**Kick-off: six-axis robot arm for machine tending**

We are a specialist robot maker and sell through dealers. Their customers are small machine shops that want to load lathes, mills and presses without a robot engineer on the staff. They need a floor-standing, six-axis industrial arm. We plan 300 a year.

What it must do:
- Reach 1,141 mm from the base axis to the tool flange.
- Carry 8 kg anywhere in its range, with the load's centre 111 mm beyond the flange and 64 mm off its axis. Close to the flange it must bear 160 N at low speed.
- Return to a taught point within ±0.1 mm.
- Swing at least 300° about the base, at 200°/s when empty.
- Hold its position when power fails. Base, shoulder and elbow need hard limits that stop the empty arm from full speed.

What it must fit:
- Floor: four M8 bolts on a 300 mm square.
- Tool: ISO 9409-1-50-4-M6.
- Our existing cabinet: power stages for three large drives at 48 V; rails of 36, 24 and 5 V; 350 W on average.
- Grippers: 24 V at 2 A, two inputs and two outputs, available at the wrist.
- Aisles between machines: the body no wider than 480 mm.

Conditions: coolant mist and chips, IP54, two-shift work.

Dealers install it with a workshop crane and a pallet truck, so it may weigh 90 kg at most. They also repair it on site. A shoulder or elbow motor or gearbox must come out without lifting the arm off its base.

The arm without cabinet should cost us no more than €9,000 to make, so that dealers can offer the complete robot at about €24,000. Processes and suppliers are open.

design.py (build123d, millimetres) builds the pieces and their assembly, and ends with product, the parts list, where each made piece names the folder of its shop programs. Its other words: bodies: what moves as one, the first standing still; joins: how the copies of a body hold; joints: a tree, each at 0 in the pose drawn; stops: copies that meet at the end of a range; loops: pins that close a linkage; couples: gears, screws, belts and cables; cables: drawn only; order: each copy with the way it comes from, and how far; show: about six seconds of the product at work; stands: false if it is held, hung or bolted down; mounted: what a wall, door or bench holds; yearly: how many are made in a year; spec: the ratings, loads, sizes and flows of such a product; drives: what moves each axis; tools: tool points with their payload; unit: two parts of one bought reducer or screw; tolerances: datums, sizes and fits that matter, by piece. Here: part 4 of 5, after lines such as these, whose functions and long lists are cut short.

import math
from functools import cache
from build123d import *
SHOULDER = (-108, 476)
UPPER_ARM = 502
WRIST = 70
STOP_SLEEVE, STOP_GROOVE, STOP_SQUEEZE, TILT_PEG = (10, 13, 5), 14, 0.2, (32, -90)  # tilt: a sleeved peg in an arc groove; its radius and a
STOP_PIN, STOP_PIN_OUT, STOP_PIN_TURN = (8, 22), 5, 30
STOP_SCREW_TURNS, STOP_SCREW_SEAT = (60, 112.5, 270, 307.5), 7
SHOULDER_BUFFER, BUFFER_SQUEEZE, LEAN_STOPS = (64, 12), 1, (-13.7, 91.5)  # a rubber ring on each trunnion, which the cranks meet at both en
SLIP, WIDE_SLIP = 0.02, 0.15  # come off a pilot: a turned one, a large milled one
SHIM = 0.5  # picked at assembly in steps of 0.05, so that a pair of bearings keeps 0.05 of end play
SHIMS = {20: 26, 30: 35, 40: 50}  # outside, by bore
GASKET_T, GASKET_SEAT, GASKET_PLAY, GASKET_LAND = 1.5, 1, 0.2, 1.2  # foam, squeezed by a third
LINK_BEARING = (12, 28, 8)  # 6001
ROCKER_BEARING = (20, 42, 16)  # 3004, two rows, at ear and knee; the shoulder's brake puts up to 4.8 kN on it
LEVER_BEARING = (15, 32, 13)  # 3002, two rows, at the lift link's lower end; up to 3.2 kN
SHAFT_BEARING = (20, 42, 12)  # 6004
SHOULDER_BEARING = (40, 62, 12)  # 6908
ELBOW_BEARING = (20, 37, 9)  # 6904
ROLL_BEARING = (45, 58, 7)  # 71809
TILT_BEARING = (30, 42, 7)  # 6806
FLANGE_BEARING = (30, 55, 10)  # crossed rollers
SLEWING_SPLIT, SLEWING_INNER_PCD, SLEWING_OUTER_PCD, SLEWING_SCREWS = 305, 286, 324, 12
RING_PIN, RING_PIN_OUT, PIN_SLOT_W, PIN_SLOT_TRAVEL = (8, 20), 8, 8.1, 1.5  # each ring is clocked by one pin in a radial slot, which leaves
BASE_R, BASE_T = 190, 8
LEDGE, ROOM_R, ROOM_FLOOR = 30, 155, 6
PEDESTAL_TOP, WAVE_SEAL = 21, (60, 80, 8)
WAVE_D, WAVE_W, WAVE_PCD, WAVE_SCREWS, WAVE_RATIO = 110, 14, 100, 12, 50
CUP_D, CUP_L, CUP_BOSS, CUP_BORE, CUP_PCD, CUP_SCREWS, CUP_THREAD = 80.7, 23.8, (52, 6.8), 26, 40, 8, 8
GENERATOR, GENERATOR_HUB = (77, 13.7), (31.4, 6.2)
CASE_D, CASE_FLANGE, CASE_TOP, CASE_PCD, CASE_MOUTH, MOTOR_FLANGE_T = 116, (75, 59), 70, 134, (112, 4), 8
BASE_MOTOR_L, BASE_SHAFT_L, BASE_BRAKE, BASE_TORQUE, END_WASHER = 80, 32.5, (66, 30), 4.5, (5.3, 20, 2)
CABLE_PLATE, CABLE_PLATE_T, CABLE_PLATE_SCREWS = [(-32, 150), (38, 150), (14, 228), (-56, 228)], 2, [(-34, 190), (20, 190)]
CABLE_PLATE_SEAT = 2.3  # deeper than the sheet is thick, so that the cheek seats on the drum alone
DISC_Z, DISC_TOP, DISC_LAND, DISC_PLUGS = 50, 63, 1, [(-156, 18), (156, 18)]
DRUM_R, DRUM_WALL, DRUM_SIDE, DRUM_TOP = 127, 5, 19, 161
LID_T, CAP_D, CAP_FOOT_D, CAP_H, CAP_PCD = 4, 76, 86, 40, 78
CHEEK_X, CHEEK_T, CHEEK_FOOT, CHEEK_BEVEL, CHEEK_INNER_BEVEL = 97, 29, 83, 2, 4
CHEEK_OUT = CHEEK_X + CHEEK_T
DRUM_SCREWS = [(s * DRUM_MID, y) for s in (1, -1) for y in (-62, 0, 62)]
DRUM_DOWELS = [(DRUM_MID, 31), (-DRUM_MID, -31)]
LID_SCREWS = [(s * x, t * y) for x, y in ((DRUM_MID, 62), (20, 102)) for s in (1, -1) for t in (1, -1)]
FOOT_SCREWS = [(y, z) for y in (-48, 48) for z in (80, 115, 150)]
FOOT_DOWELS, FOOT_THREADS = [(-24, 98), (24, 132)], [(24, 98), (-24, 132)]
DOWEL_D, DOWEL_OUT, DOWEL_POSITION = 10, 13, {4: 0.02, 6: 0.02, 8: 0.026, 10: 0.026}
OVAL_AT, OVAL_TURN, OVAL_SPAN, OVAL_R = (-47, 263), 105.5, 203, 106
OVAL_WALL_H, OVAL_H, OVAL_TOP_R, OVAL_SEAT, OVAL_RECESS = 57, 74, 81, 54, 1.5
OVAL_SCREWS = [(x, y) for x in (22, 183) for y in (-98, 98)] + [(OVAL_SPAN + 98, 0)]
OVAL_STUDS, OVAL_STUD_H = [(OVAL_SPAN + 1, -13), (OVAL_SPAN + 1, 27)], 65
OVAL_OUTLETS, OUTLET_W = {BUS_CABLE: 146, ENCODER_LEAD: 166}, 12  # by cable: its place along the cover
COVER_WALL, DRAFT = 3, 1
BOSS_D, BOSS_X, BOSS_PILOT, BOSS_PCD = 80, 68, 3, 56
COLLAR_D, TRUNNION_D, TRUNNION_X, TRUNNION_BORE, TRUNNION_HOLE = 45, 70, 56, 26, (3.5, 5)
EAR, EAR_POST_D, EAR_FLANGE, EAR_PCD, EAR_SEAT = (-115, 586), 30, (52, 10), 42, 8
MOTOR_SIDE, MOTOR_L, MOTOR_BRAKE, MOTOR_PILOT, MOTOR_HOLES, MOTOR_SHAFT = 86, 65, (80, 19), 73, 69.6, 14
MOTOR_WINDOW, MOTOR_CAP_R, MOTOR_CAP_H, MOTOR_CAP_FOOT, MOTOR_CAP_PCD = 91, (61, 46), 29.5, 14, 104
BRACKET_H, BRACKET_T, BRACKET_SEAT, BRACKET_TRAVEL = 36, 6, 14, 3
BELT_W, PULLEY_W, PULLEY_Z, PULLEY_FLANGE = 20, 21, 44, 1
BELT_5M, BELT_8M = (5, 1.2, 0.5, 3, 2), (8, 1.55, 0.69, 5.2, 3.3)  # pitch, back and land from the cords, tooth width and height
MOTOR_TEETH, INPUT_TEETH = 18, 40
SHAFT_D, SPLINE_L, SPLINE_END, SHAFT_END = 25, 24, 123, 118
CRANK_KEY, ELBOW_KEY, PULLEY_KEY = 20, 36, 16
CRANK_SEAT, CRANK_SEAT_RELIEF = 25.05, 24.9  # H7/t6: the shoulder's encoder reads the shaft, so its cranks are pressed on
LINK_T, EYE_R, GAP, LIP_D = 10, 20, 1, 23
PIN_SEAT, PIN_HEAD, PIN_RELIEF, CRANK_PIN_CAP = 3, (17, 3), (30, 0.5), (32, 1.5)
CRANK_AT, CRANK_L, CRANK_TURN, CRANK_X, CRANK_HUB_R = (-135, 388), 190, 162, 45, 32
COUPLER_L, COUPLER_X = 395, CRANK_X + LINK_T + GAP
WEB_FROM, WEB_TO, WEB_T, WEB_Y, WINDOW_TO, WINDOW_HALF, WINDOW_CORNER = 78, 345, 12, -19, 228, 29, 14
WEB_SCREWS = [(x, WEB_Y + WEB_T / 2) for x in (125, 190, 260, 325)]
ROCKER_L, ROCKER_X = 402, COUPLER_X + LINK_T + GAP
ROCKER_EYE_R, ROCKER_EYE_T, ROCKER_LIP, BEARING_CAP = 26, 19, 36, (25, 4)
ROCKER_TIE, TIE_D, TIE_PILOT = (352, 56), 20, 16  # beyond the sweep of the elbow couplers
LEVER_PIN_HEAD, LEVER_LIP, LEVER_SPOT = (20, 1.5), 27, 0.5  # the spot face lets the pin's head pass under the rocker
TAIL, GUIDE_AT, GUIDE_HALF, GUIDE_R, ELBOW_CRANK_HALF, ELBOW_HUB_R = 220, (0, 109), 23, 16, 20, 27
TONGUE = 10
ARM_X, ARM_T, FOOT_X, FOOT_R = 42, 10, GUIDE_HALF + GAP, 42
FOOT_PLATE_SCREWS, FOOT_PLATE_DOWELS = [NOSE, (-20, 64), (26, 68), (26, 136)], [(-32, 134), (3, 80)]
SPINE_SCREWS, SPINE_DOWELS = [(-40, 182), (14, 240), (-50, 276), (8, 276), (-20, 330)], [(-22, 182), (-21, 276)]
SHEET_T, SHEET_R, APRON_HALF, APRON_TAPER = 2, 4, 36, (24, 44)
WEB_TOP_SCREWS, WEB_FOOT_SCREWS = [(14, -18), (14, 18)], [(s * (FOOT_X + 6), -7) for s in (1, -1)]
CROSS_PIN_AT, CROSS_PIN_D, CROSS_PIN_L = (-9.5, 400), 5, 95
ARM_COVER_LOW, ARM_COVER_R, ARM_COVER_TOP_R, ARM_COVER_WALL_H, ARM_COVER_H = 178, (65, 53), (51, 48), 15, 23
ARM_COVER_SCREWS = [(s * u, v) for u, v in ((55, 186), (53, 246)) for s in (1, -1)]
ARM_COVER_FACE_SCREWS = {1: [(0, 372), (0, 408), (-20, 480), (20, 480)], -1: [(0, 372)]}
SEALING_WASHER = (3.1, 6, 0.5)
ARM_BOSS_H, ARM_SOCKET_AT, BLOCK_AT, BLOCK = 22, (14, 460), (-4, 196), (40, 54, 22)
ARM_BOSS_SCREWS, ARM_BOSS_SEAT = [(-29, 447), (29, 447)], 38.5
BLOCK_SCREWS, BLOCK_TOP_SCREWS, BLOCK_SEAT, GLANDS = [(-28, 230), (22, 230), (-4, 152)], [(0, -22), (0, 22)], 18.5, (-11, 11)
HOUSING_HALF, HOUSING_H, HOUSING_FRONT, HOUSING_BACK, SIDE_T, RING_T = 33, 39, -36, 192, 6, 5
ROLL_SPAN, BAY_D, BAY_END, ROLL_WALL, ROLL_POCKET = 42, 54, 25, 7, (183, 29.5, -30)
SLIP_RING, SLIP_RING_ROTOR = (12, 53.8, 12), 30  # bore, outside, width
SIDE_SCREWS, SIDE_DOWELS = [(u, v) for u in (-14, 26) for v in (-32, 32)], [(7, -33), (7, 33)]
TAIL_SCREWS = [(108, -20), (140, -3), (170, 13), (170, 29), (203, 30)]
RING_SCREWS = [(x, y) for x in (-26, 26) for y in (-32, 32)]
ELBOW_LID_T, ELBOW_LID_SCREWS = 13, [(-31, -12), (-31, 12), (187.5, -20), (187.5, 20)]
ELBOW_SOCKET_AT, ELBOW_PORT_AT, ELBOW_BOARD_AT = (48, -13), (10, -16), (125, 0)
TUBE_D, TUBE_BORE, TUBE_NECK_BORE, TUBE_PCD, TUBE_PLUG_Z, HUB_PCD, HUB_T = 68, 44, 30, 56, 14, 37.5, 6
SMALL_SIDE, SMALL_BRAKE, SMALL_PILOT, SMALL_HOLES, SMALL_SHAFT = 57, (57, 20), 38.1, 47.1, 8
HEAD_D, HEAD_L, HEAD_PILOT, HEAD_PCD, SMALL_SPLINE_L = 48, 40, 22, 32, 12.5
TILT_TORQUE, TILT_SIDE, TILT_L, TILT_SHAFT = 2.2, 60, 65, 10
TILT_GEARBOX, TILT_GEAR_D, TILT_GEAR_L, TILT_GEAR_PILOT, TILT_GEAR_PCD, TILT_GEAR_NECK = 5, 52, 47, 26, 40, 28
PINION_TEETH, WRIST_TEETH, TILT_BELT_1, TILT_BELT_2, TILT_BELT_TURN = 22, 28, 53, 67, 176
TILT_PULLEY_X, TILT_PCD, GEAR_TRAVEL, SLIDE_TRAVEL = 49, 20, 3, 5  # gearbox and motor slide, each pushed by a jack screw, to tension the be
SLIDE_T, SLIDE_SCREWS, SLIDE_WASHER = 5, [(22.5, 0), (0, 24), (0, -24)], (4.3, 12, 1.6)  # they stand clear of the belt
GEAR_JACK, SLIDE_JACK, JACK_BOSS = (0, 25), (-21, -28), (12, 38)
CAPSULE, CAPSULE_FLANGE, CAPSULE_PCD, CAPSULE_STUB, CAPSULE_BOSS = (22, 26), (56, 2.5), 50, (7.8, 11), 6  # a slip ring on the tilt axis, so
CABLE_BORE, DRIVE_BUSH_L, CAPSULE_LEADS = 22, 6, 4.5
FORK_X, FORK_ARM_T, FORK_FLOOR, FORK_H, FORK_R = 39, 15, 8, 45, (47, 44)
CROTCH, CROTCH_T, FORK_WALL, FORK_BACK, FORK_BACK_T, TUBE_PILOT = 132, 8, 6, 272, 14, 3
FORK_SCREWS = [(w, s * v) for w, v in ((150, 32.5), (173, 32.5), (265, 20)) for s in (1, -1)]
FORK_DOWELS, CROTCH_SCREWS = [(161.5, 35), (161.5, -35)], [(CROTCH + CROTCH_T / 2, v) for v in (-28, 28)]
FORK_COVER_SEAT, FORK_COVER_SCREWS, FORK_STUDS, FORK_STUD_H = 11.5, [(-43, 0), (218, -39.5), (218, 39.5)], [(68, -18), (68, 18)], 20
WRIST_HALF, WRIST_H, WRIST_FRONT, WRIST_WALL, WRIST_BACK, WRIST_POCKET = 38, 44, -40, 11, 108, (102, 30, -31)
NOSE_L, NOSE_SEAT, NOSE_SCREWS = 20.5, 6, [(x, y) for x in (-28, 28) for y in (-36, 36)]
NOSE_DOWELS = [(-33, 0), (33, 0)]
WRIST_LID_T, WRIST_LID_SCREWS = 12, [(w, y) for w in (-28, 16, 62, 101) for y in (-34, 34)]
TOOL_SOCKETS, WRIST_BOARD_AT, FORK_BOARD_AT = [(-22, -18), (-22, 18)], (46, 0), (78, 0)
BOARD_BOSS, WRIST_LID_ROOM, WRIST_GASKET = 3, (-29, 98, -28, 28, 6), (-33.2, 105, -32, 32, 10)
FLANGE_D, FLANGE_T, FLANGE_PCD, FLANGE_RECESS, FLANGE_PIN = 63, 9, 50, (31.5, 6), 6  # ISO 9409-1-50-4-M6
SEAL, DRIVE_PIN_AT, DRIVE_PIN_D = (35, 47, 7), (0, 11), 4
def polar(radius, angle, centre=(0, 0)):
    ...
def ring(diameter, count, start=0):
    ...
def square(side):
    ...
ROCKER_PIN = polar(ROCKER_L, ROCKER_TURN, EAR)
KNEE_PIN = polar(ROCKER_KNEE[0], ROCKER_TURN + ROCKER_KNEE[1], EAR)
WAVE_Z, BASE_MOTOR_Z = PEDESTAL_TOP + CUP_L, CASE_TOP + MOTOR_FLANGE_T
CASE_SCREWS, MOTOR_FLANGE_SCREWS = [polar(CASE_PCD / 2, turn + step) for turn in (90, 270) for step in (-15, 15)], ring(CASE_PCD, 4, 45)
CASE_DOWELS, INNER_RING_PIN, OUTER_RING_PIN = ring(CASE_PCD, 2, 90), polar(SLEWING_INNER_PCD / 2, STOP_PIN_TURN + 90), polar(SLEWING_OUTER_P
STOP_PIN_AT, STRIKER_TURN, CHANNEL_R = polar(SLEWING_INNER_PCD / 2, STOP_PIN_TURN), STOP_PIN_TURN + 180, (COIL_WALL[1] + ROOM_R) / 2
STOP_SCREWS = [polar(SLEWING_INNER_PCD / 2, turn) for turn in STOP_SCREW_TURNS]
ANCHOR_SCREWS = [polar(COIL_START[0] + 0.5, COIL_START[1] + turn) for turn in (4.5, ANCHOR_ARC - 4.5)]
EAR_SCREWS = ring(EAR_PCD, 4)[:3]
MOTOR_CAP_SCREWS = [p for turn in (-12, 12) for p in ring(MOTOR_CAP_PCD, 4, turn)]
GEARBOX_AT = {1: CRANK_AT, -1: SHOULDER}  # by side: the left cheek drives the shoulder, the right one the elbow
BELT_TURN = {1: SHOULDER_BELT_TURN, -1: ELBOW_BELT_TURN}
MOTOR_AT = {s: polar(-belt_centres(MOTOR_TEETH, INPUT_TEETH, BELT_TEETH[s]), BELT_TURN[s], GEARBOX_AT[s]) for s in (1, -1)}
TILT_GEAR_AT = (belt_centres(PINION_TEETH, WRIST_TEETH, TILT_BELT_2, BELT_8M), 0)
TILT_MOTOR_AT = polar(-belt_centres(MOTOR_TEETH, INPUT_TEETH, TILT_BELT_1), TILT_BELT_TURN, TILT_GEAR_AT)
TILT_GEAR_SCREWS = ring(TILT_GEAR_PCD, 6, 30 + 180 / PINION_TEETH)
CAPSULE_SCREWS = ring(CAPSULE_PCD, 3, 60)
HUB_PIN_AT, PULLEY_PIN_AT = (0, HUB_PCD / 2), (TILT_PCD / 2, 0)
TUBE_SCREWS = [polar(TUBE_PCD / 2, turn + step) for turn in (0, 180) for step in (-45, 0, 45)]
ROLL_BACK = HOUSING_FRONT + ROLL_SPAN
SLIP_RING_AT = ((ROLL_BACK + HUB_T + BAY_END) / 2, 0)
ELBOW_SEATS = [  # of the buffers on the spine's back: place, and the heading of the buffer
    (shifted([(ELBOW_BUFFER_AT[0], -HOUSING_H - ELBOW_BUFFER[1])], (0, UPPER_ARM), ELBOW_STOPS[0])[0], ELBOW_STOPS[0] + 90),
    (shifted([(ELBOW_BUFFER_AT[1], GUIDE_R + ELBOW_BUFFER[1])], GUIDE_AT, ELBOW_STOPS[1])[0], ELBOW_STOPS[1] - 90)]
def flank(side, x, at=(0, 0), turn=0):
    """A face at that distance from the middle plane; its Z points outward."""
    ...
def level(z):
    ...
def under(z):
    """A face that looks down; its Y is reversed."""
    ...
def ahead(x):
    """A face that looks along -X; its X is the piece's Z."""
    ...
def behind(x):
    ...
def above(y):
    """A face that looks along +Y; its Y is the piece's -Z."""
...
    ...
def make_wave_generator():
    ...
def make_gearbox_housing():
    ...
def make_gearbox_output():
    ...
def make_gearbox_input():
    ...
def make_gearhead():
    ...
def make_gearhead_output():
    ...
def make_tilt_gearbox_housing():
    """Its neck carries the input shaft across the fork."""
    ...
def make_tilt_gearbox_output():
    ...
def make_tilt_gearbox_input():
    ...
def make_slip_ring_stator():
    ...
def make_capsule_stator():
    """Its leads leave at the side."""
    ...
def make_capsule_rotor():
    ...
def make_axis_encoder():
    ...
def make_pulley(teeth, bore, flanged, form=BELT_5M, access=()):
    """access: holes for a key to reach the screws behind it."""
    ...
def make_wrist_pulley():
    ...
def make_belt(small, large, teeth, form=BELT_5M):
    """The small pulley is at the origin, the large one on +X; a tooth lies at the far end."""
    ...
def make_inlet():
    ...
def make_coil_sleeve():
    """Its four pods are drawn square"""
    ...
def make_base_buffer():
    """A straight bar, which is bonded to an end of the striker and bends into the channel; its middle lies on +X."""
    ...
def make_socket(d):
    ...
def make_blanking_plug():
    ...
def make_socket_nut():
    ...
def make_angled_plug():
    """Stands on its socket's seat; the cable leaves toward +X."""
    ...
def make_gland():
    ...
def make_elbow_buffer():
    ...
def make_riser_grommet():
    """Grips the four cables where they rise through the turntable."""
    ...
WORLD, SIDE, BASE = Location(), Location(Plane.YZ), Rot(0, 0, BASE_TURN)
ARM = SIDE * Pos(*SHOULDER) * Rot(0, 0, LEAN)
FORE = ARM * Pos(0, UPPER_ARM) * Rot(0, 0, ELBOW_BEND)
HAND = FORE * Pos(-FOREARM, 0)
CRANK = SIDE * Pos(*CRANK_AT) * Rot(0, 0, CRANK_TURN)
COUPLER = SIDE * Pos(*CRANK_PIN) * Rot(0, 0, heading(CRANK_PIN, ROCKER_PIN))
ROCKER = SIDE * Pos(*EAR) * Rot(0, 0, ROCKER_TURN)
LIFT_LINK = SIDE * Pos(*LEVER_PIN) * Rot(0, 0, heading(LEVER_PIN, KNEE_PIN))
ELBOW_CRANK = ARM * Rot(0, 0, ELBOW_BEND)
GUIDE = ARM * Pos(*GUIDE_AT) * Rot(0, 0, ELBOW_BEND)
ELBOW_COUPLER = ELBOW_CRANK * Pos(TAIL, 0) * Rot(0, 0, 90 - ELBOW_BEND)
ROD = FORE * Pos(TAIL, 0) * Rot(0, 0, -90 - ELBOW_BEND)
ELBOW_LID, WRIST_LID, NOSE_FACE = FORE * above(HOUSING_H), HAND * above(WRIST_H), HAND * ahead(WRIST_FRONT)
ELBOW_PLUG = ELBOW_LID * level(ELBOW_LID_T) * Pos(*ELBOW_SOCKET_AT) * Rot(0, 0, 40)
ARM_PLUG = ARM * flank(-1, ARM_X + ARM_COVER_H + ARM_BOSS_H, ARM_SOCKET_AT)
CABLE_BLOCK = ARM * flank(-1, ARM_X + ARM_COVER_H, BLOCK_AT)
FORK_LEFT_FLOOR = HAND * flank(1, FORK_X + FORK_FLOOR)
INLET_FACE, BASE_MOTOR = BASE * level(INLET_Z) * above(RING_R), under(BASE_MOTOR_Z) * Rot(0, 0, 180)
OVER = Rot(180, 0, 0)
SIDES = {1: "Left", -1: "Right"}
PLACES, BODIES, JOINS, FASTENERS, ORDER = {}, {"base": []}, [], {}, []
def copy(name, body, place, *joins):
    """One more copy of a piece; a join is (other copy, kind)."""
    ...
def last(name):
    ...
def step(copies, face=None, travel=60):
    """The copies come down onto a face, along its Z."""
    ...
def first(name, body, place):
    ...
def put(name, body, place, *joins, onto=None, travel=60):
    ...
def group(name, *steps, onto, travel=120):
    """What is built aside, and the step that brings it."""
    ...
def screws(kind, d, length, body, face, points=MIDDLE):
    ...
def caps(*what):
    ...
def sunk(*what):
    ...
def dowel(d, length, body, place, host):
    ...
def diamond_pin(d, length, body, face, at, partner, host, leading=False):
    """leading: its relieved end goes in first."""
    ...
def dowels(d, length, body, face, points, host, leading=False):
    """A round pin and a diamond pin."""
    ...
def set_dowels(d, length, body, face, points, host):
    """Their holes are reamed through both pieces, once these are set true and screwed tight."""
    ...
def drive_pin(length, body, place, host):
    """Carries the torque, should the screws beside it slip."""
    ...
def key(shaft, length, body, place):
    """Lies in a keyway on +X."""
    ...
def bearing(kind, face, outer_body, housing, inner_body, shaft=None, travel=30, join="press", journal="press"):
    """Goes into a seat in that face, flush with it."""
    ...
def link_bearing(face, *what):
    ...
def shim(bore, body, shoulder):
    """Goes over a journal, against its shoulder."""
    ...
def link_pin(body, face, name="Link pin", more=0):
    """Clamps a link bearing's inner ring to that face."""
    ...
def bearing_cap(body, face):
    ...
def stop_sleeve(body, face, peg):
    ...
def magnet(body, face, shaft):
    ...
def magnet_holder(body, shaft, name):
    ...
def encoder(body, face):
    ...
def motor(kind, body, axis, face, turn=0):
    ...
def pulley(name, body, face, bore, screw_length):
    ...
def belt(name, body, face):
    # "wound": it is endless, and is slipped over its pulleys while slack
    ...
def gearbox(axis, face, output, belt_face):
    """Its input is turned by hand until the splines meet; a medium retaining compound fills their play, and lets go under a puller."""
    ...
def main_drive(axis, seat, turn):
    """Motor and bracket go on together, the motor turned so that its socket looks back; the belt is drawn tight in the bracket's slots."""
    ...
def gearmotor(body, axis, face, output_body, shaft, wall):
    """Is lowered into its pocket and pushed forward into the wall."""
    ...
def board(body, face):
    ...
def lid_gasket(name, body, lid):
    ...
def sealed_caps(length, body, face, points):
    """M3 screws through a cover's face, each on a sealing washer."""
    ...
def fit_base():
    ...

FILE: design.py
def fit_turntable():
    """The outer ring is shifted in its seat until a dial gauge on the turntable reads the base's pilot true to 0.01; then it is screwed tight.

    The twelve screws of a ring grip with 18 kN, where the hardest stop brings 9.7."""
    ring_pin = lambda body, face, at, host: step([dowel(*RING_PIN, body, face * Pos(*at, RING_PIN_OUT - RING_PIN[1]), host)], face, RING_PIN[1] + 5)
    return [
        group("turntable",
              first("Turntable", "turret", WORLD), put("Riser grommet", "turret", level(DISC_TOP), ("Turntable-1", "press")),
              screws("Set screw", 6, 6, "turret", level(DISC_TOP), DISC_PLUGS),
              put("Drum", "turret", WORLD), dowels(DOWEL_D, 24, "turret", under(DISC_TOP + 12.5), flipped(DRUM_DOWELS), "Turntable-1", True), sunk(8, 25, "turret", under(DISC_Z), DRUM_SCREWS),
              group("slewing bearing", step([copy("Slewing outer ring", "base", BASE * level(LEDGE)), copy("Slewing inner ring", "turret", level(LEDGE + 1))]),
                    put("Stop pin", "turret", Pos(*STOP_PIN_AT) * under(LEDGE + 1 - STOP_PIN_OUT + STOP_PIN[1]), ("Slewing inner ring-1", "press")),
                    ring_pin("base", BASE * under(LEDGE), *flipped([OUTER_RING_PIN]), "Slewing outer ring-1"),
                    ring_pin("turret", level(DISC_Z - DISC_LAND), INNER_RING_PIN, "Slewing inner ring-1"), onto=OVER),
              caps(6, 20, "turret", under(LEDGE + 8), ring(SLEWING_INNER_PCD, SLEWING_SCREWS, 15)),
              caps(8, 20, "turret", level(DISC_TOP - STOP_SCREW_SEAT), STOP_SCREWS), onto=WORLD, travel=170),
        sunk(4, 20, "turret", level(DISC_TOP), ANCHOR_SCREWS), caps(6, 35, "base", BASE * under(7), ring(SLEWING_OUTER_PCD, SLEWING_SCREWS, 15))]


def fit_base_drive():
    """The flexspline stands still on the base; circular spline and motor go round with the turret.

    Before the gear goes in, the case is shifted until a dial gauge on the pedestal reads its bore true to 0.01 as the turret turns; then it is screwed tight and dowelled."""
    wave, lid, low = level(WAVE_Z), level(DRUM_TOP), under(WAVE_Z + WAVE_W - GENERATOR[1])
    return [
        group("gear case", first("Gear case", "turret", WORLD), put("Wave seal", "turret", level(BASE_T + 1), ("Gear case-1", "press"), onto=OVER), onto=WORLD, travel=170),
        caps(6, 20, "turret", level(CASE_TOP), CASE_SCREWS), set_dowels(6, 14, "turret", level(CASE_TOP - 14.2), CASE_DOWELS, "Turntable-1"),
        put("Flexspline", "base", BASE * wave, ("Base-1", "glue"), travel=160), caps(CUP_THREAD, 20, "base", BASE * level(PEDESTAL_TOP + CUP_BOSS[1]), ring(CUP_PCD, CUP_SCREWS)),
        put("Circular spline", "turret", wave, travel=130), caps(5, 25, "turret", wave * level(WAVE_W), ring(WAVE_PCD, WAVE_SCREWS)),
        group("base motor", first("Motor flange", "turret", level(CASE_TOP)), step(motor("Base motor", "turret", "base", BASE_MOTOR), WORLD),
              caps(5, 20, "turret", under(CASE_TOP - CASE_MOUTH[1]), square(MOTOR_HOLES)),
              key(MOTOR_SHAFT, PULLEY_KEY, "base rotor", Rot(0, 0, 180) * level(WAVE_Z + WAVE_W + GENERATOR_HUB[1] - 1 - PULLEY_KEY / 2)),
              put("Wave generator", "base rotor", wave * Rot(0, 0, 180), onto=OVER), put("End washer", "base rotor", low), caps(5, 12, "base rotor", low * level(END_WASHER[2])), onto=WORLD, travel=170),
        caps(6, 25, "turret", level(BASE_MOTOR_Z), MOTOR_FLANGE_SCREWS),
        put("Drum gasket", "turret", lid * level(-GASKET_SEAT), ("Drum-1", "glue")),
        group("drum lid", first("Drum lid", "turret", lid), put("Encoder cap", "turret", lid * level(LID_T)), sunk(3, 10, "turret", lid * OVER, flipped(ring(CAP_PCD, 3, 30))), onto=lid),
        sunk(4, 12, "turret", lid * level(LID_T), LID_SCREWS)]


def fit_wrist():
    face = WRIST + WRIST_FRONT
    return group(
        "wrist", first("Wrist body", "wrist", HAND), stop_sleeve("wrist", HAND * flank(-1, WRIST_HALF + 0.5, polar(*TILT_PEG)), "Wrist body-1"),
        *(shim(TILT_BEARING[0], "wrist", HAND * flank(side, FORK_X - SHIM)) for side in SIDES),
        *gearmotor("wrist", "flange", HAND * ahead(WRIST_FRONT + WRIST_WALL), "flange", "Flange shaft-1", WRIST_WALL - 3.5),
        group("flange shaft", first("Flange shaft", "flange", NOSE_FACE), drive_pin(10, "flange", NOSE_FACE * Pos(*DRIVE_PIN_AT, -3), "Flange shaft-1"), onto=NOSE_FACE, travel=60),
        dowels(4, 10, "wrist", NOSE_FACE * level(-5), NOSE_DOWELS, "Wrist body-1"),
        group("nose", first("Wrist nose", "wrist", NOSE_FACE), bearing("Flange", NOSE_FACE * OVER, "wrist", None, "flange"),
              put("Flange seal", "wrist", NOSE_FACE * level(NOSE_L - SEAL[2] - 0.5), ("Wrist nose-1", "press")), onto=NOSE_FACE),
        caps(4, 16, "wrist", NOSE_FACE * level(NOSE_SEAT), NOSE_SCREWS),
        put("Tool flange", "flange", NOSE_FACE), sunk(6, 25, "flange", NOSE_FACE * level(face - FLANGE_RECESS[1])),
        group("wrist lid", first("Wrist lid", "wrist", WRIST_LID), *(put("M8 socket", "wrist", WRIST_LID * Pos(*p, WRIST_LID_T)) for p in TOOL_SOCKETS),
              *board("wrist", WRIST_LID * Pos(*WRIST_BOARD_AT) * under(WRIST_LID_T - 8)), lid_gasket("Wrist", "wrist", WRIST_LID), onto=WRIST_LID),
        caps(3, 12, "wrist", WRIST_LID * level(6), WRIST_LID_SCREWS), onto=HAND)


def fit_fork_arm(side, *carried):
    face, name = HAND * flank(side, FORK_X), f"{SIDES[side]} fork arm"
    # The arm is bedded on fork body and end plate in liquid gasket, which is no join and isn't drawn
    return [
        dowels(6, 12, "fork", face * level(-7.5), flipped(FORK_DOWELS, side), "Fork body-1"),
        group(name.lower(), first(name, "fork", face), bearing("Tilt", face * OVER, "fork", f"{name}-1", "wrist", "Wrist body-1"), *carried, onto=face),
        sunk(5, 16, "fork", face * level(FORK_FLOOR), FORK_SCREWS[:4]), caps(5, 16, "fork", face * level(FORK_ARM_T - 7), FORK_SCREWS[4:]),
        sunk(4, 16, "fork", face * level(FORK_FLOOR), CROTCH_SCREWS)]

def fit_tilt_slip_ring():
    """A rubber bush in the wrist's trunnion drives its rotor, and takes up what it lies off the axis."""
    face = HAND * flank(-1, FORK_X + FORK_FLOOR + CAPSULE_BOSS)
    return [put("Drive bush", "wrist", face * level(-CAPSULE_STUB[1]), ("Wrist body-1", "press"), travel=20),
            step([copy("Tilt slip ring stator", "fork", face), copy("Tilt slip ring rotor", "wrist", face, ("Drive bush-1", "press"))], face),
            caps(3, 8, "fork", face * level(CAPSULE_FLANGE[1]), CAPSULE_SCREWS)]


def fit_fork():
    """With the wrist tilted aside, one jack screw pushes the gearbox back until the second belt is tight, and its screws are tightened through the holes in the pinion.

    The other then pushes the motor back for the first belt, and the slide is clamped."""
    gear = lambda side, x, turn=0: HAND * flank(side, x, TILT_GEAR_AT, turn)
    drive = lambda x, turn=0: HAND * flank(-1, x, TILT_MOTOR_AT, turn)
    motor_turn, pinion_turn = TILT_BELT_TURN + 180 / MOTOR_TEETH, 180 / PINION_TEETH
    left, covers = HAND * flank(1, TILT_PULLEY_X), {side: HAND * flank(side, FORK_X + FORK_ARM_T) for side in SIDES}
    stud_top = FORK_FLOOR + FORK_STUD_H - FORK_ARM_T
    jack = lambda length, tip, at: screws("Set screw", 6, length, "fork", HAND * crotch(tip - length) * Pos(*at) * OVER)
    clamp = lambda points: [step([copy("Slide washer", "fork", drive(FORK_X + FORK_FLOOR) * Pos(*p)) for p in points], drive(0), 30), caps(4, 6, "fork", drive(FORK_X + FORK_FLOOR + SLIDE_WASHER[2]), points)]
    gearbox_parts = [copy("Tilt gearbox housing", "fork", gear(1, FORK_X)), copy("Tilt gearbox output", "tilt output", gear(1, FORK_X, pinion_turn)),
                     copy("Tilt gearbox input", "tilt input", gear(-1, FORK_X, TILT_BELT_TURN + 90))]
    return [
        put("Fork body", "fork", HAND, onto=HAND * ahead(0)), caps(6, 16, "fork", HAND * ahead(FORK_BACK - FORK_BACK_T + 6), TUBE_SCREWS),
        put("Fork end plate", "fork", HAND, ("Fork body-1", "glue"), onto=HAND * ahead(0)), *fit_fork_arm(-1),
        group("tilt motor", step(motor("Tilt motor", "fork", "tilt", drive(FORK_X, 180), 180 - motor_turn)), put("Motor slide", "fork", drive(FORK_X)),
              sunk(4, 12, "fork", drive(FORK_X + SLIDE_T), square(SMALL_HOLES)), onto=HAND, travel=130),
        *clamp(SLIDE_SCREWS[:1]), jack(30, TILT_MOTOR_AT[0] - TILT_SIDE / 2, SLIDE_JACK), jack(10, TILT_GEAR_AT[0] - TILT_GEAR_D / 2, GEAR_JACK), fit_wrist(),
        *fit_fork_arm(1, step(gearbox_parts, HAND * OVER), caps(4, 12, "fork", gear(1, FORK_X + FORK_FLOOR - 4), TILT_GEAR_SCREWS)),
        *pulley("Tilt pinion", "tilt output", gear(1, TILT_PULLEY_X, pinion_turn), MOTOR_SHAFT, 16),
        step([diamond_pin(DRIVE_PIN_D, 12, "wrist", left * level(-7.3), PULLEY_PIN_AT, (0, 0), "Wrist body-1")], left, 17),
        put("Wrist pulley", "wrist", left), caps(4, 20, "wrist", left * level(9), ring(TILT_PCD, 4, 45)), belt("Second tilt belt", "fork", gear(1, TILT_PULLEY_X, 180)),
        *pulley("Input pulley", "tilt input", gear(-1, TILT_PULLEY_X, TILT_BELT_TURN + 90), MOTOR_SHAFT, 20),
        *pulley("Tilt motor pulley", "tilt rotor", drive(TILT_PULLEY_X, motor_turn), TILT_SHAFT, 6), belt("First tilt belt", "fork", drive(TILT_PULLEY_X, TILT_BELT_TURN)),
        *clamp(SLIDE_SCREWS[1:]), *fit_tilt_slip_ring(),
        *board("fork", HAND * flank(-1, FORK_X + FORK_FLOOR + BOARD_BOSS, FORK_BOARD_AT)),
        *(put("Fork gasket", "fork", covers[side] * level(-GASKET_SEAT), (f"{name} fork arm-1", "glue")) for side, name in SIDES.items()),
        *(put("Fork standoff", "fork", FORK_LEFT_FLOOR * Pos(*p)) for p in FORK_STUDS), *(put(f"{name} fork cover", "fork", covers[side]) for side, name in SIDES.items()),
        *sealed_caps(8, "fork", covers[1] * level(stud_top + 2.5), FORK_STUDS),
        *(caps(3, 20, "fork", covers[side] * level(FORK_COVER_SEAT), FORK_COVER_SCREWS) for side in SIDES)]


def fit_forearm():
    front, back, body, width = FORE * ahead(HOUSING_FRONT), FORE * behind(ROLL_BACK), "elbow housing", ROLL_BEARING[2]
    slip_ring, sides = FORE * behind(SLIP_RING_AT[0] - SLIP_RING[2] / 2), []
    for side in SIDES:
        face = FORE * flank(side, HOUSING_HALF)
        sides += [dowels(6, 14, body, face * level(-8.5), SIDE_DOWELS, "Elbow housing-1"), put(f"{SIDES[side]} elbow side", body, face),
                  sunk(5, 16, body, face * level(SIDE_T), SIDE_SCREWS), sunk(3, 10, body, face * level(SIDE_T), flipped(TAIL_SCREWS, side)),
                  shim(ELBOW_BEARING[0], body, FORE * flank(side, ARM_X - SHIM))]
    return group(
        "forearm", first("Elbow housing", body, FORE), *gearmotor(body, "roll", FORE * ahead(BAY_END + ROLL_WALL), "fork", "Roll hub-1", ROLL_WALL),
        group("tube", first("Forearm tube", "fork", front),
              *(screws("Set screw", 6, 6, "fork", front * Rot(0, 0, turn) * level(TUBE_PLUG_Z) * behind(TUBE_D / 2 - 0.3)) for turn in range(0, 360, 60)), put("Bearing ring", body, front, onto=back, travel=80),
              bearing("Roll", FORE * behind(HOUSING_FRONT + width), body, None, "fork", travel=70),
              put("Inner spacer", "fork", FORE * behind(HOUSING_FRONT + width)), put("Outer spacer", body, FORE * behind(HOUSING_FRONT + width)), bearing("Roll", back, body, None, "fork"),
              drive_pin(10, "fork", back * Pos(*HUB_PIN_AT, -5), "Forearm tube-1"),
              put("Roll hub", "fork", back), sunk(4, 12, "fork", back * level(HUB_T), ring(HUB_PCD, 4, 45)),
              step([copy("Slip ring stator", body, slip_ring), copy("Slip ring rotor", "fork", slip_ring, ("Roll hub-1", "glue"))], slip_ring), onto=front),
        screws("Set screw", 6, 6, body, FORE * Pos(*SLIP_RING_AT, SLIP_RING[1] / 2 + 6)),
        sunk(4, 12, body, front * level(RING_T), RING_SCREWS), *fit_fork(), *sides,
        magnet(body, FORE * flank(-1, ARM_X + ELBOW_BEARING[2]), "Right elbow side-1"),
        group("elbow lid", first("Elbow lid", body, ELBOW_LID), put("M12 socket", body, ELBOW_PLUG), put("Blanking plug", body, ELBOW_LID * Pos(*ELBOW_PORT_AT, ELBOW_LID_T)),
              *board(body, ELBOW_LID * Pos(*ELBOW_BOARD_AT) * under(ELBOW_LID_T - 8)), lid_gasket("Elbow", body, ELBOW_LID), onto=ELBOW_LID),
        caps(3, 12, body, ELBOW_LID * level(6), ELBOW_LID_SCREWS), put("Angled plug", body, ELBOW_PLUG), onto=ARM, travel=200)


def fit_foot():
    steps = [first("Guide rocker", "guide rocker", GUIDE)]
    for side in SIDES:
        face, name, pivot = ARM * flank(side, FOOT_X), f"{SIDES[side]} foot plate", GUIDE * flank(side, GUIDE_HALF)
        steps += [group(name.lower(), first(name, "upper arm", face),
                        bearing("Shoulder", ARM * flank(side, ARM_X), "upper arm", f"{name}-1", "turret", f"Trunnion-{1 if side < 0 else 2}", join="glue", journal="glue"),
                        link_bearing(ARM * flank(side, FOOT_X, GUIDE_AT) * OVER, "upper arm", f"{name}-1", "guide rocker"),
                        dowels(8, 20, "upper arm", ARM * flank(side, ARM_X - 10.5), flipped(FOOT_PLATE_DOWELS, side), f"{name}-1"), onto=face),
                  *link_pin("guide rocker", pivot)]
    return group("arm foot", *steps, onto=ARM)


def fit_elbow_linkage():
    """The rear rod goes on empty; its bearings follow from outside."""
    tip, shaft = Pos(TAIL, 0), ELBOW_CRANK * OVER
    steps = [
        put("Elbow crank", "elbow crank", ELBOW_CRANK, onto=ELBOW_CRANK * behind(0), travel=200),
        group("elbow crank shaft", first("Elbow crank shaft", "elbow crank", shaft), key(SHAFT_D, ELBOW_KEY, "elbow crank", shaft),
              *magnet_holder("elbow crank", shaft, "Elbow crank shaft-1"), onto=ARM, travel=200),
        screws("Set screw", 8, 12, "elbow crank", ELBOW_CRANK * ahead(-(SHAFT_D - SLIP) / 2 - 12))]
    for side in SIDES:
        body, face = f"{SIDES[side].lower()} elbow coupler", ELBOW_COUPLER * flank(side, TONGUE + GAP)
        steps += [shim(SHAFT_BEARING[0], "elbow crank", ELBOW_CRANK * flank(side, BOSS_X + BOSS_PILOT - SHIM)),
                  group(body, first("Elbow coupler", body, face),
                        *(link_bearing(face * Pos(x, 0) * OVER, body, last("Elbow coupler"), lever) for x, lever in ((0, "elbow crank"), (GUIDE_AT[1], "guide rocker"))), onto=face),
                  *link_pin("elbow crank", ELBOW_CRANK * tip * flank(side, TONGUE), "Crank pin", 0.3)]
    steps += [put("Rear rod", "rear rod", ROD, onto=ARM * behind(0), travel=120), put("Rod axle", "guide rocker", GUIDE * tip, travel=80)]
    for side in SIDES:
        upper, lower = FORE * tip * flank(side, HOUSING_HALF), GUIDE * tip * flank(side, GUIDE_HALF)
        steps += [put("Spacer sleeve", "guide rocker", GUIDE * tip * flank(side, TONGUE + LINK_BEARING[2]), travel=30),
                  *(bearing("Rod", face * level(LINK_BEARING[2]), "rear rod", "Rear rod-1", body) for face, body in ((upper, "elbow housing"), (lower, "guide rocker"))),
                  *link_pin("elbow housing", upper), screws("Button screw", 8, 12, "guide rocker", lower * level(LINK_BEARING[2]))]
    return steps


def fit_arm_covers():
    body, seat = "upper arm", level(ARM_COVER_WALL_H + 0.5)
    faces = {side: ARM * flank(side, ARM_X) for side in SIDES}
    return [
        *encoder(body, ARM * flank(-1, ARM_X + ARM_T, (0, UPPER_ARM))),
        *(put("Arm gasket", body, ARM * level(side * (ARM_X + ARM_T - GASKET_SEAT + GASKET_T / 2) - GASKET_T / 2), (f"{name} arm side-1", "glue"), onto=faces[side]) for side, name in SIDES.items()),
        put("Left arm cover", body, faces[1]),
        group("right arm cover", first("Right arm cover", body, faces[-1]), put("M12 socket", body, ARM_PLUG),
              put("Socket nut", body, ARM_PLUG * under(-COVER_WALL)), onto=faces[-1]),
        *(caps(3, 12, body, faces[side] * seat, flipped(ARM_COVER_SCREWS, side)) for side in SIDES),
        *(fitted for side in SIDES for fitted in sealed_caps(12, body, faces[side] * seat, flipped(ARM_COVER_FACE_SCREWS[side], side))),
        *sealed_caps(35, body, faces[-1] * level(ARM_BOSS_SEAT), flipped(ARM_BOSS_SCREWS)),
        group("cable block", first("Cable block", body, CABLE_BLOCK), put("Block gasket", body, CABLE_BLOCK * under(GASKET_SEAT), ("Cable block-1", "glue"), travel=10),
              *(put("Cable gland", body, CABLE_BLOCK * behind(BLOCK[0] / 2) * Pos(-BLOCK[2] / 2 - 1, y)) for y in GLANDS), onto=CABLE_BLOCK),
        *sealed_caps(25, body, faces[-1] * level(ARM_COVER_H + 2.5), flipped(BLOCK_SCREWS)), *sealed_caps(40, body, CABLE_BLOCK * level(BLOCK_SEAT), BLOCK_TOP_SCREWS), put("Angled plug", body, ARM_PLUG)]


def fit_upper_arm():
    body = "upper arm"
    faces = {side: ARM * flank(side, ARM_X) for side in SIDES}
    elbow = lambda side: bearing("Elbow", ARM * flank(side, ARM_X, (0, UPPER_ARM)) * OVER, body, f"{SIDES[side]} arm side-1", "elbow housing", f"{SIDES[side]} elbow side-1")
    fasten = lambda side, points: sunk(6, 20, body, faces[side] * level(ARM_T), flipped(points, side))
    return [
        first("Right arm side", body, faces[-1]), elbow(-1),
        group("spine", first("Arm spine", body, ARM), *(put("Elbow buffer", body, ARM * facing(*seat), travel=20) for seat in ELBOW_SEATS),
              *(dowels(8, 20, body, faces[side] * level(-10.5), flipped(SPINE_DOWELS, side), "Arm spine-1") for side in SIDES), onto=ARM),
        fasten(-1, SPINE_SCREWS), fit_foot(), fasten(-1, FOOT_PLATE_SCREWS),
        put("Front web", body, ARM, travel=2 * ARM_X + 10),
        screws("Button screw", 3, 6, body, ARM * spine_nose(SHEET_T), WEB_TOP_SCREWS),
        screws("Button screw", 3, 6, body, ARM * ahead(-FOOT_R - SHEET_T), WEB_FOOT_SCREWS),
        put("Cross pin", body, ARM * Pos(*CROSS_PIN_AT, -CROSS_PIN_L / 2), ("Right arm side-1", "press"), travel=CROSS_PIN_L), fit_forearm(),
        group("left arm side", first("Left arm side", body, faces[1]), elbow(1), onto=ARM), fasten(1, SPINE_SCREWS + FOOT_PLATE_SCREWS),
        *fit_elbow_linkage(), *fit_arm_covers()]


def fit_cranks():
    steps = [first("Shoulder crank shaft", "shoulder crank", CRANK), *magnet_holder("shoulder crank", CRANK, "Shoulder crank shaft-1")]
    for side in SIDES:
        hub, shoulder = CRANK * flank(side, CRANK_X), CRANK * flank(side, (BOSS_X + BOSS_PILOT if side > 0 else CHEEK_X) - SHIM)
        steps += [key(SHAFT_D, CRANK_KEY, "shoulder crank", CRANK * level(side * CRANK_X)), put(f"{SIDES[side]} crank", "shoulder crank", hub, ("Shoulder crank shaft-1", "press"), travel=100),
                  screws("Set screw", 8, 16, "shoulder crank", hub * ahead(-CRANK_SEAT / 2 - 16)), shim(SHAFT_BEARING[0], "shoulder crank", shoulder)]
    for side in SIDES:
        face, name = COUPLER * flank(side, COUPLER_X), f"{SIDES[side]} coupler side"
        steps += [group(name.lower(), first(name, "coupler", face), link_bearing(face * OVER, "coupler", f"{name}-1", "shoulder crank"), onto=face),
                  *link_pin("shoulder crank", CRANK * flank(side, CRANK_X + LINK_T, (CRANK_L, 0)), "Crank pin", 0.3)]
        if side > 0:
            steps.append(put("Coupler web", "coupler", COUPLER * above(WEB_Y), onto=COUPLER * below(0)))
        steps.append(sunk(4, 20, "coupler", face * level(LINK_T), flipped(WEB_SCREWS, side)))
    return group("cranks", *steps, onto=SIDE * ahead(0), travel=300)


def fit_shoulder_linkage():
    steps = []
    for side in SIDES:
        body, lever = f"{SIDES[side].lower()} lift link", LIFT_LINK * flank(side, ARM_X + ARM_T - LEVER_SPOT)
        link = LIFT_LINK * flank(side, ARM_X + ARM_T + GAP)
        steps += [group(body, first("Lift link", body, link), bearing("Lever", lever * OVER, body, last("Lift link"), "upper arm"), onto=link),
                  put("Lever pin", "upper arm", lever, travel=20), sunk(6, 25, "upper arm", lever * level(LEVER_BEARING[2] + LEVER_PIN_HEAD[1]))]
    steps.append(fit_cranks())
    for side in SIDES:
        face, name, link = ROCKER * flank(side, ROCKER_X), f"{SIDES[side]} rocker", f"{SIDES[side].lower()} lift link"
        ear, knee, tip = (SIDE * flank(side, x, at) for x, at in ((ROCKER_X + ROCKER_EYE_T, EAR), (ROCKER_X - GAP, KNEE_PIN), (ROCKER_X - GAP, ROCKER_PIN)))
        steps += [group(name.lower(), first(name, "rocker", face), bearing("Rocker", ear, "rocker", f"{name}-1", "turret"),
                        bearing("Rocker", knee * OVER, "rocker", f"{name}-1", link), link_bearing(tip * level(GAP) * OVER, "rocker", f"{name}-1", "coupler"),
                        put("Ear post", "turret", SIDE * Pos(*EAR, side * CHEEK_X) * (Rot(0, 180, 0) if side > 0 else Location()), onto=ear),
                        *bearing_cap("turret", ear * under(-ROCKER_BEARING[2])),
                        *([put("Rocker tie", "rocker", ROCKER * Pos(*ROCKER_TIE), onto=face * OVER)] if side > 0 else []), onto=face, travel=170),
                  sunk(8, 20, "rocker", face * level(LINK_T), flipped([ROCKER_TIE], side)), *bearing_cap(link, knee * level(ROCKER_BEARING[2])), *link_pin("coupler", tip)]
    return steps


def cheek_face(side, at, turn=OVAL_TURN):
    return SIDE * flank(side, CHEEK_OUT, at, turn)


def cheek_inside(side, at, turn=OVAL_TURN):
    return SIDE * flank(side, CHEEK_X, at, turn) * OVER


def shaft_bearing(face, housing, body):
    return bearing("Shaft", face, "turret", housing, body, f"{body.capitalize()} shaft-1", journal="glue")


def fit_trunnion(side, screw_length):
    face = cheek_inside(side, SHOULDER)
    collar = face * level(CHEEK_X - TRUNNION_X)
    return [put("Trunnion", "turret", face * level(CHEEK_X - BOSS_X)), caps(5, screw_length, "turret", collar * level(-5), ring(BOSS_PCD, 6, 30)),
            put("Shoulder buffer", "turret", collar, (last("Trunnion"), "press")), shim(SHOULDER_BEARING[0], "turret", face * level(CHEEK_X - ARM_X - SHIM))]


def fit_cheek(side):
    """The bare cheek slides on, and its cartridge follows from outside. Every journal is a slip fit, bonded with a medium compound."""
    name, axis = f"{SIDES[side]} cheek", "shoulder" if side > 0 else "elbow"
    face, cap, drive_face = SIDE * flank(side, CHEEK_X), cheek_inside(side, MOTOR_AT[side], BELT_TURN[side]), cheek_face(side, GEARBOX_AT[side])
    seat, plate = level(CHEEK_X - BOSS_X - BOSS_PILOT), CABLE_PLATE_SEAT - CABLE_PLATE_T
    # The cable plate is bedded in liquid gasket, against cheek and drum, which is no join and isn't drawn
    cheek = [first(name, "turret", face), dowels(DOWEL_D, 40, "turret", face * under(40 - DOWEL_OUT), flipped(FOOT_DOWELS, -side), f"{name}-1"),
             put("Cable plate", "turret", SIDE * level(CHEEK_X + plate if side > 0 else -CHEEK_X - CABLE_PLATE_SEAT), onto=face * OVER),
             screws("Button screw", 3, 6, "turret", face * under(plate), flipped(CABLE_PLATE_SCREWS, -side)),
             put("Motor cap", "turret", cap), caps(4, 20, "turret", cap * level(MOTOR_CAP_FOOT - 4), MOTOR_CAP_SCREWS)]
    cartridge = [step([copy("Gearbox cartridge", "turret", drive_face * OVER, (f"{name}-1", "glue"))]),
                 shaft_bearing(cheek_inside(side, GEARBOX_AT[side]) * seat, last("Gearbox cartridge"), f"{axis} crank")]
    if side > 0:
        boss = cheek_inside(side, SHOULDER)
        cheek += [group("bearing boss", first("Bearing boss", "turret", boss * level(-BOSS_PILOT)), shaft_bearing(boss * seat, "Bearing boss-1", "elbow crank"), onto=boss, travel=60),
                  *fit_trunnion(side, 50)]
    else:
        cheek.append(shaft_bearing(cheek_inside(side, CRANK_AT), f"{name}-1", "shoulder crank"))
        cartridge += fit_trunnion(side, 20)
    return [group(name.lower(), *cheek, onto=face), caps(5, 20, "turret", SIDE * flank(side, CHEEK_OUT - EAR_SEAT, EAR), flipped(EAR_SCREWS, side)),
            group(f"{axis} cartridge", *cartridge, onto=face)]


def fit_cheek_foot(side):
    return caps(8, 35, "turret", SIDE * flank(side, CHEEK_OUT - 9), flipped(FOOT_SCREWS, side))


def fit_main_drive(side):
    axis, crank = ("shoulder", CRANK) if side > 0 else ("elbow", ELBOW_CRANK)
    return [*gearbox(axis, cheek_face(side, GEARBOX_AT[side]), crank * flank(side, CHEEK_OUT), cheek_face(side, GEARBOX_AT[side], BELT_TURN[side])),
            *main_drive(axis, cheek_face(side, MOTOR_AT[side], BELT_TURN[side]), 180 if side > 0 else 0), *encoder("turret", cheek_face(side, GEARBOX_AT[-side], OVAL_TURN - 90))]


def fit_arm():
    """Comes down beside the drum with the right cheek on it, and goes onto that cheek's dowels."""
    ORDER.append({"group": "arm", "steps": [*fit_upper_arm(), *fit_shoulder_linkage(), *fit_cheek(-1)]})
    return {"put": ["@arm"], "path": [[-DOWEL_OUT - 1, 0, 0], [0, 0, 200]]}


def fit_oval_covers():
    faces = {side: cheek_face(side, OVAL_AT) for side in SIDES}
    return [
        *(put("Oval gasket", "turret", faces[side] * level(-GASKET_SEAT), (f"{name} cheek-1", "glue"), travel=90) for side, name in SIDES.items()),
        *(put("Cover standoff", "turret", faces[1] * Pos(*p)) for p in OVAL_STUDS), put("Left oval cover", "turret", faces[1], travel=90),
        caps(4, 10, "turret", faces[1] * level(OVAL_STUD_H + 3), OVAL_STUDS),
        group("right oval cover", first("Right oval cover", "turret", faces[-1]),
              *(put(f"Grommet {d}", "turret", faces[-1] * Pos(x, 0) * above(OVAL_R - COVER_WALL), onto=faces[-1] * OVER, travel=20) for d, x in OVAL_OUTLETS.items()), onto=faces[-1]),
        *(caps(4, 60, "turret", faces[side] * level(OVAL_SEAT), OVAL_SCREWS) for side in SIDES)]


STEPS = [*fit_base(), *fit_turntable(), *fit_base_drive(), fit_arm(), fit_cheek_foot(-1), *fit_cheek(1), fit_cheek_foot(1), *fit_main_drive(-1), *fit_main_drive(1), *fit_oval_covers()]


def placed(name, piece):
    return [place * piece for place in PLACES[name]]


if __name__ == "__main__":
    assembly = Compound(children=[
        *placed("Base", make_base()),  # Base
        *placed("Base panel", make_base_panel()),  # Base panel
        *placed("Stop striker", make_stop_striker()),  # Stop striker
        *placed("Cable saddle", make_cable_saddle()),  # Cable saddle
        *placed("Coil anchor", make_coil_anchor()),  # Coil anchor
        *placed("Turntable", make_turntable()),  # Turntable
        *placed("Drum", make_drum()),  # Drum
        *placed("Gear case", make_gear_case()),  # Gear case
        *placed("Motor flange", make_motor_flange()),  # Motor flange
        *placed("Drum gasket", make_drum_gasket()),  # Drum gasket
        *placed("Drum lid", make_drum_lid()),  # Drum lid
        *placed("Encoder cap", make_encoder_cap()),  # Encoder cap
        *placed("Right arm side", make_right_arm_side()),  # Right arm side
        *placed("Arm spine", make_arm_spine()),  # Arm spine
        *placed("Guide rocker", make_guide_rocker()),  # Guide rocker
        *placed("Left foot plate", make_left_foot_plate()),  # Left foot plate
        *placed("Link pin", make_link_pin()),  # Link pin
        *placed("Right foot plate", make_right_foot_plate()),  # Right foot plate
        *placed("Front web", make_front_web()),  # Front web
        *placed("Left elbow side", make_left_elbow_side()),  # Left elbow side
        *placed("Right elbow side", make_right_elbow_side()),  # Right elbow side
        *placed("Elbow housing", make_elbow_housing()),  # Elbow housing
        *placed("Forearm tube", make_forearm_tube()),  # Forearm tube
        *placed("Bearing ring", make_bearing_ring()),  # Bearing ring
        *placed("Inner spacer", make_inner_spacer()),  # Inner spacer
        *placed("Outer spacer", make_outer_spacer()),  # Outer spacer
        *placed("Roll hub", make_roll_hub()),  # Roll hub
        *placed("Fork body", make_fork_body()),  # Fork body
        *placed("Fork end plate", make_fork_end_plate()),  # Fork end plate
        *placed("Right fork arm", make_right_fork_arm()),  # Right fork arm

        *placed("Motor slide", make_motor_slide()),  # Motor slide
        *placed("Wrist body", make_wrist_body()),  # Wrist body
        *placed("Flange shaft", make_flange_shaft()),  # Flange shaft
        *placed("Wrist nose", make_wrist_nose()),  # Wrist nose
        *placed("Tool flange", make_tool_flange()),  # Tool flange
        *placed("Wrist lid", make_wrist_lid()),  # Wrist lid
        *placed("Driver board", make_driver_board()),  # Driver board
        *placed("Wrist gasket", make_wrist_gasket()),  # Wrist gasket
        *placed("Left fork arm", make_left_fork_arm()),  # Left fork arm
        *placed("Fork gasket", make_fork_gasket()),  # Fork gasket
        *placed("Left fork cover", make_left_fork_cover()),  # Left fork cover
        *placed("Right fork cover", make_right_fork_cover()),  # Right fork cover
        *placed("Elbow lid", make_elbow_lid()),  # Elbow lid
        *placed("Elbow gasket", make_elbow_gasket()),  # Elbow gasket
        *placed("Left arm side", make_left_arm_side()),  # Left arm side
        *placed("Elbow crank", make_elbow_crank()),  # Elbow crank
        *placed("Elbow crank shaft", make_elbow_crank_shaft()),  # Elbow crank shaft
        *placed("Magnet holder", make_magnet_holder()),  # Magnet holder
        *placed("Elbow coupler", make_elbow_coupler()),  # Elbow coupler
        *placed("Rear rod", make_rear_rod()),  # Rear rod
        *placed("Rod axle", make_rod_axle()),  # Rod axle
        *placed("Arm gasket", make_arm_gasket()),  # Arm gasket
        *placed("Left arm cover", make_left_arm_cover()),  # Left arm cover
        *placed("Right arm cover", make_right_arm_cover()),  # Right arm cover
        *placed("Cable block", make_cable_block()),  # Cable block
        *placed("Block gasket", make_block_gasket()),  # Block gasket
        *placed("Lift link", make_lift_link()),  # Lift link
        *placed("Lever pin", make_lever_pin()),  # Lever pin
        *placed("Bearing cap", make_bearing_cap()),  # Bearing cap
        *placed("Shoulder crank shaft", make_shoulder_crank_shaft()),  # Shoulder crank shaft
        *placed("Left crank", make_left_crank()),  # Left crank
        *placed("Right crank", make_right_crank()),  # Right crank
        *placed("Left coupler side", make_left_coupler_side()),  # Left coupler side
        *placed("Crank pin", make_crank_pin()),  # Crank pin
        *placed("Coupler web", make_coupler_web()),  # Coupler web
        *placed("Right coupler side", make_right_coupler_side()),  # Right coupler side
        *placed("Left rocker", make_left_rocker()),  # Left rocker
        *placed("Ear post", make_ear_post()),  # Ear post
        *placed("Rocker tie", make_rocker_tie()),  # Rocker tie
        *placed("Right rocker", make_right_rocker()),  # Right rocker
        *placed("Right cheek", make_right_cheek()),  # Right cheek
        *placed("Cable plate", make_cable_plate()),  # Cable plate
        *placed("Motor cap", make_motor_cap()),  # Motor cap
        *placed("Gearbox cartridge", make_gearbox_cartridge()),  # Gearbox cartridge
        *placed("Trunnion", make_trunnion()),  # Trunnion
        *placed("Left cheek", make_left_cheek()),  # Left cheek
        *placed("Bearing boss", make_bearing_boss()),  # Bearing boss
        *placed("Motor bracket", make_motor_bracket()),  # Motor bracket
        *placed("Oval gasket", make_oval_gasket()),  # Oval gasket
        *placed("Left oval cover", make_left_oval_cover()),  # Left oval cover
        *placed("Right oval cover", make_right_oval_cover()),  # Right oval cover
        *placed("Inlet connector", make_inlet()),  # Inlet connector
        *placed("Screwlock", make_screwlock()),  # Screwlock
        *placed("Base buffer", make_base_buffer()),  # Base buffer
        *placed("Coil sleeve", make_coil_sleeve()),  # Coil sleeve
        *placed("Stop pin", make_dowel(*STOP_PIN)),  # Stop pin
        *placed("Riser grommet", make_riser_grommet()),  # Riser grommet
        *placed("Slewing outer ring", make_slewing_outer_ring()),  # Slewing outer ring
        *placed("Slewing inner ring", make_slewing_inner_ring()),  # Slewing inner ring
        *placed("Stop sleeve", make_ring(STOP_SLEEVE[0] - STOP_SQUEEZE, *STOP_SLEEVE[1:])),  # Stop sleeve
        *placed("Wave seal", make_ring(*WAVE_SEAL)),  # Wave seal
        *placed("Flexspline", make_flexspline()),  # Flexspline
        *placed("Circular spline", make_circular_spline()),  # Circular spline
        *placed("Base motor stator", make_stator(UPRIGHT)),  # Base motor stator
        *placed("Base motor rotor", make_base_rotor()),  # Base motor rotor
        *placed("Base motor brake", make_brake(UPRIGHT)),  # Base motor brake
        *placed("Base motor encoder", make_motor_encoder(UPRIGHT)),  # Base motor encoder
        *placed("Key 5x5x16", make_key(MOTOR_SHAFT, PULLEY_KEY)),  # Key 5x5x16
        *placed("Wave generator", make_wave_generator()),  # Wave generator
        *placed("End washer", make_ring(*END_WASHER)),  # End washer
        *placed("Elbow bearing outer ring", make_outer_ring(ELBOW_BEARING)),  # Elbow bearing outer ring
        *placed("Elbow bearing inner ring", make_inner_ring(ELBOW_BEARING)),  # Elbow bearing inner ring
        *placed("Shoulder bearing outer ring", make_outer_ring(SHOULDER_BEARING)),  # Shoulder bearing outer ring
        *placed("Shoulder bearing inner ring", make_inner_ring(SHOULDER_BEARING)),  # Shoulder bearing inner ring
        *placed("Link bearing outer ring", make_outer_ring(LINK_BEARING)),  # Link bearing outer ring
        *placed("Link bearing inner ring", make_inner_ring(LINK_BEARING)),  # Link bearing inner ring
        *placed("Cross pin", make_dowel(CROSS_PIN_D, CROSS_PIN_L)),  # Cross pin
        *placed("Elbow buffer", make_elbow_buffer()),  # Elbow buffer
        *placed("Shim 20", make_ring(SHAFT_BEARING[0], SHIMS[SHAFT_BEARING[0]], SHIM)),  # Shim 20
        *placed("Roll gearmotor stator", make_stator(ROLL)),  # Roll gearmotor stator
        *placed("Roll gearmotor rotor", make_rotor(ROLL, HEAD_L - 21.3)),  # Roll gearmotor rotor
        *placed("Roll gearmotor brake", make_brake(ROLL)),  # Roll gearmotor brake
        *placed("Roll gearmotor encoder", make_motor_encoder(ROLL)),  # Roll gearmotor encoder
        *placed("Roll gearmotor planetary head", make_gearhead()),  # Roll gearmotor planetary head
        *placed("Roll gearmotor output", make_gearhead_output()),  # Roll gearmotor output
        *placed("Roll bearing outer ring", make_outer_ring(ROLL_BEARING)),  # Roll bearing outer ring
        *placed("Roll bearing inner ring", make_inner_ring(ROLL_BEARING)),  # Roll bearing inner ring
        *placed("Slip ring stator", make_slip_ring_stator()),  # Slip ring stator
        *placed("Slip ring rotor", make_ring(SLIP_RING[0], SLIP_RING_ROTOR, SLIP_RING[2])),  # Slip ring rotor
        *placed("Tilt gearbox housing", make_tilt_gearbox_housing()),  # Tilt gearbox housing
        *placed("Tilt gearbox output", make_tilt_gearbox_output()),  # Tilt gearbox output
        *placed("Tilt gearbox input", make_tilt_gearbox_input()),  # Tilt gearbox input
        *placed("Tilt bearing outer ring", make_outer_ring(TILT_BEARING)),  # Tilt bearing outer ring
        *placed("Tilt bearing inner ring", make_inner_ring(TILT_BEARING)),  # Tilt bearing inner ring
        *placed("Tilt motor stator", make_stator(TILT)),  # Tilt motor stator
        *placed("Tilt motor rotor", make_belt_rotor(TILT, TILT_PULLEY_X - FORK_X)),  # Tilt motor rotor
        *placed("Tilt motor brake", make_brake(TILT)),  # Tilt motor brake
        *placed("Tilt motor encoder", make_motor_encoder(TILT)),  # Tilt motor encoder
        *placed("Slide washer", make_ring(*SLIDE_WASHER)),  # Slide washer
        *placed("Shim 30", make_ring(TILT_BEARING[0], SHIMS[TILT_BEARING[0]], SHIM)),  # Shim 30
        *placed("Flange gearmotor stator", make_stator(FLANGE)),  # Flange gearmotor stator
        *placed("Flange gearmotor rotor", make_rotor(FLANGE, HEAD_L - 21.3)),  # Flange gearmotor rotor
        *placed("Flange gearmotor brake", make_brake(FLANGE)),  # Flange gearmotor brake
        *placed("Flange gearmotor encoder", make_motor_encoder(FLANGE)),  # Flange gearmotor encoder
        *placed("Flange gearmotor planetary head", make_gearhead()),  # Flange gearmotor planetary head
        *placed("Flange gearmotor output", make_gearhead_output()),  # Flange gearmotor output
        *placed("Flange bearing outer ring", make_outer_ring(FLANGE_BEARING)),  # Flange bearing outer ring
        *placed("Flange bearing inner ring", make_inner_ring(FLANGE_BEARING)),  # Flange bearing inner ring
        *placed("Flange seal", make_ring(*SEAL)),  # Flange seal
        *placed("M8 socket", make_socket(8)),  # M8 socket
        *placed("Tilt pinion", make_pulley(PINION_TEETH, MOTOR_SHAFT, True, BELT_8M, ring(TILT_GEAR_PCD, 6, 30))),  # Tilt pinion
        *placed("Wrist pulley", make_wrist_pulley()),  # Wrist pulley
        *placed("Second tilt belt", make_belt(PINION_TEETH, WRIST_TEETH, TILT_BELT_2, BELT_8M)),  # Second tilt belt
        *placed("Input pulley", make_pulley(INPUT_TEETH, MOTOR_SHAFT, False)),  # Input pulley
        *placed("Key 3x3x16", make_key(TILT_SHAFT, PULLEY_KEY)),  # Key 3x3x16
        *placed("Tilt motor pulley", make_pulley(MOTOR_TEETH, TILT_SHAFT, True)),  # Tilt motor pulley
        *placed("First tilt belt", make_belt(MOTOR_TEETH, INPUT_TEETH, TILT_BELT_1)),  # First tilt belt
        *placed("Drive bush", make_ring(CAPSULE_STUB[0] - STOP_SQUEEZE, CABLE_BORE + STOP_SQUEEZE, DRIVE_BUSH_L)),  # Drive bush
        *placed("Tilt slip ring stator", make_capsule_stator()),  # Tilt slip ring stator
        *placed("Tilt slip ring rotor", make_capsule_rotor()),  # Tilt slip ring rotor
        *placed("Fork standoff", make_standoff(3, FORK_STUD_H)),  # Fork standoff
        *placed("Sealing washer", make_ring(*SEALING_WASHER)),  # Sealing washer
        *placed("Encoder magnet", make_magnet()),  # Encoder magnet
        *placed("M12 socket", make_socket(12)),  # M12 socket
        *placed("Blanking plug", make_blanking_plug()),  # Blanking plug
        *placed("Angled plug", make_angled_plug()),  # Angled plug
        *placed("Key 8x7x36", make_key(SHAFT_D, ELBOW_KEY)),  # Key 8x7x36
        *placed("Spacer sleeve", make_ring(LINK_BEARING[0], PIN_HEAD[0], GUIDE_HALF - TONGUE - LINK_BEARING[2])),  # Spacer sleeve
        *placed("Rod bearing outer ring", make_flanged_ring()),  # Rod bearing outer ring
        *placed("Rod bearing inner ring", make_inner_ring(LINK_BEARING)),  # Rod bearing inner ring
        *placed("Axis encoder", make_axis_encoder()),  # Axis encoder
        *placed("Socket nut", make_socket_nut()),  # Socket nut
        *placed("Cable gland", make_gland()),  # Cable gland
        *placed("Key 8x7x20", make_key(SHAFT_D, CRANK_KEY)),  # Key 8x7x20
        *placed("Lever bearing outer ring", make_outer_ring(LEVER_BEARING)),  # Lever bearing outer ring
        *placed("Lever bearing inner ring", make_inner_ring(LEVER_BEARING)),  # Lever bearing inner ring
        *placed("Rocker bearing outer ring", make_outer_ring(ROCKER_BEARING)),  # Rocker bearing outer ring
        *placed("Rocker bearing inner ring", make_inner_ring(ROCKER_BEARING)),  # Rocker bearing inner ring
        *placed("Shaft bearing outer ring", make_outer_ring(SHAFT_BEARING)),  # Shaft bearing outer ring
        *placed("Shaft bearing inner ring", make_inner_ring(SHAFT_BEARING)),  # Shaft bearing inner ring
        *placed("Shoulder buffer", make_ring(COLLAR_D - BUFFER_SQUEEZE, *SHOULDER_BUFFER)),  # Shoulder buffer
        *placed("Shim 40", make_ring(SHOULDER_BEARING[0], SHIMS[SHOULDER_BEARING[0]], SHIM)),  # Shim 40
        *placed("Crank gearbox housing", make_gearbox_housing()),  # Crank gearbox housing
        *placed("Crank gearbox output", make_gearbox_output()),  # Crank gearbox output
        *placed("Crank gearbox input", make_gearbox_input()),  # Crank gearbox input
        *placed("Main motor stator", make_stator(LARGE)),  # Main motor stator
        *placed("Main motor rotor", make_belt_rotor(LARGE, PULLEY_Z - BRACKET_H)),  # Main motor rotor
        *placed("Main motor brake", make_brake(LARGE)),  # Main motor brake
        *placed("Main motor encoder", make_motor_encoder(LARGE)),  # Main motor encoder
        *placed("Motor pulley", make_pulley(MOTOR_TEETH, MOTOR_SHAFT, True)),  # Motor pulley
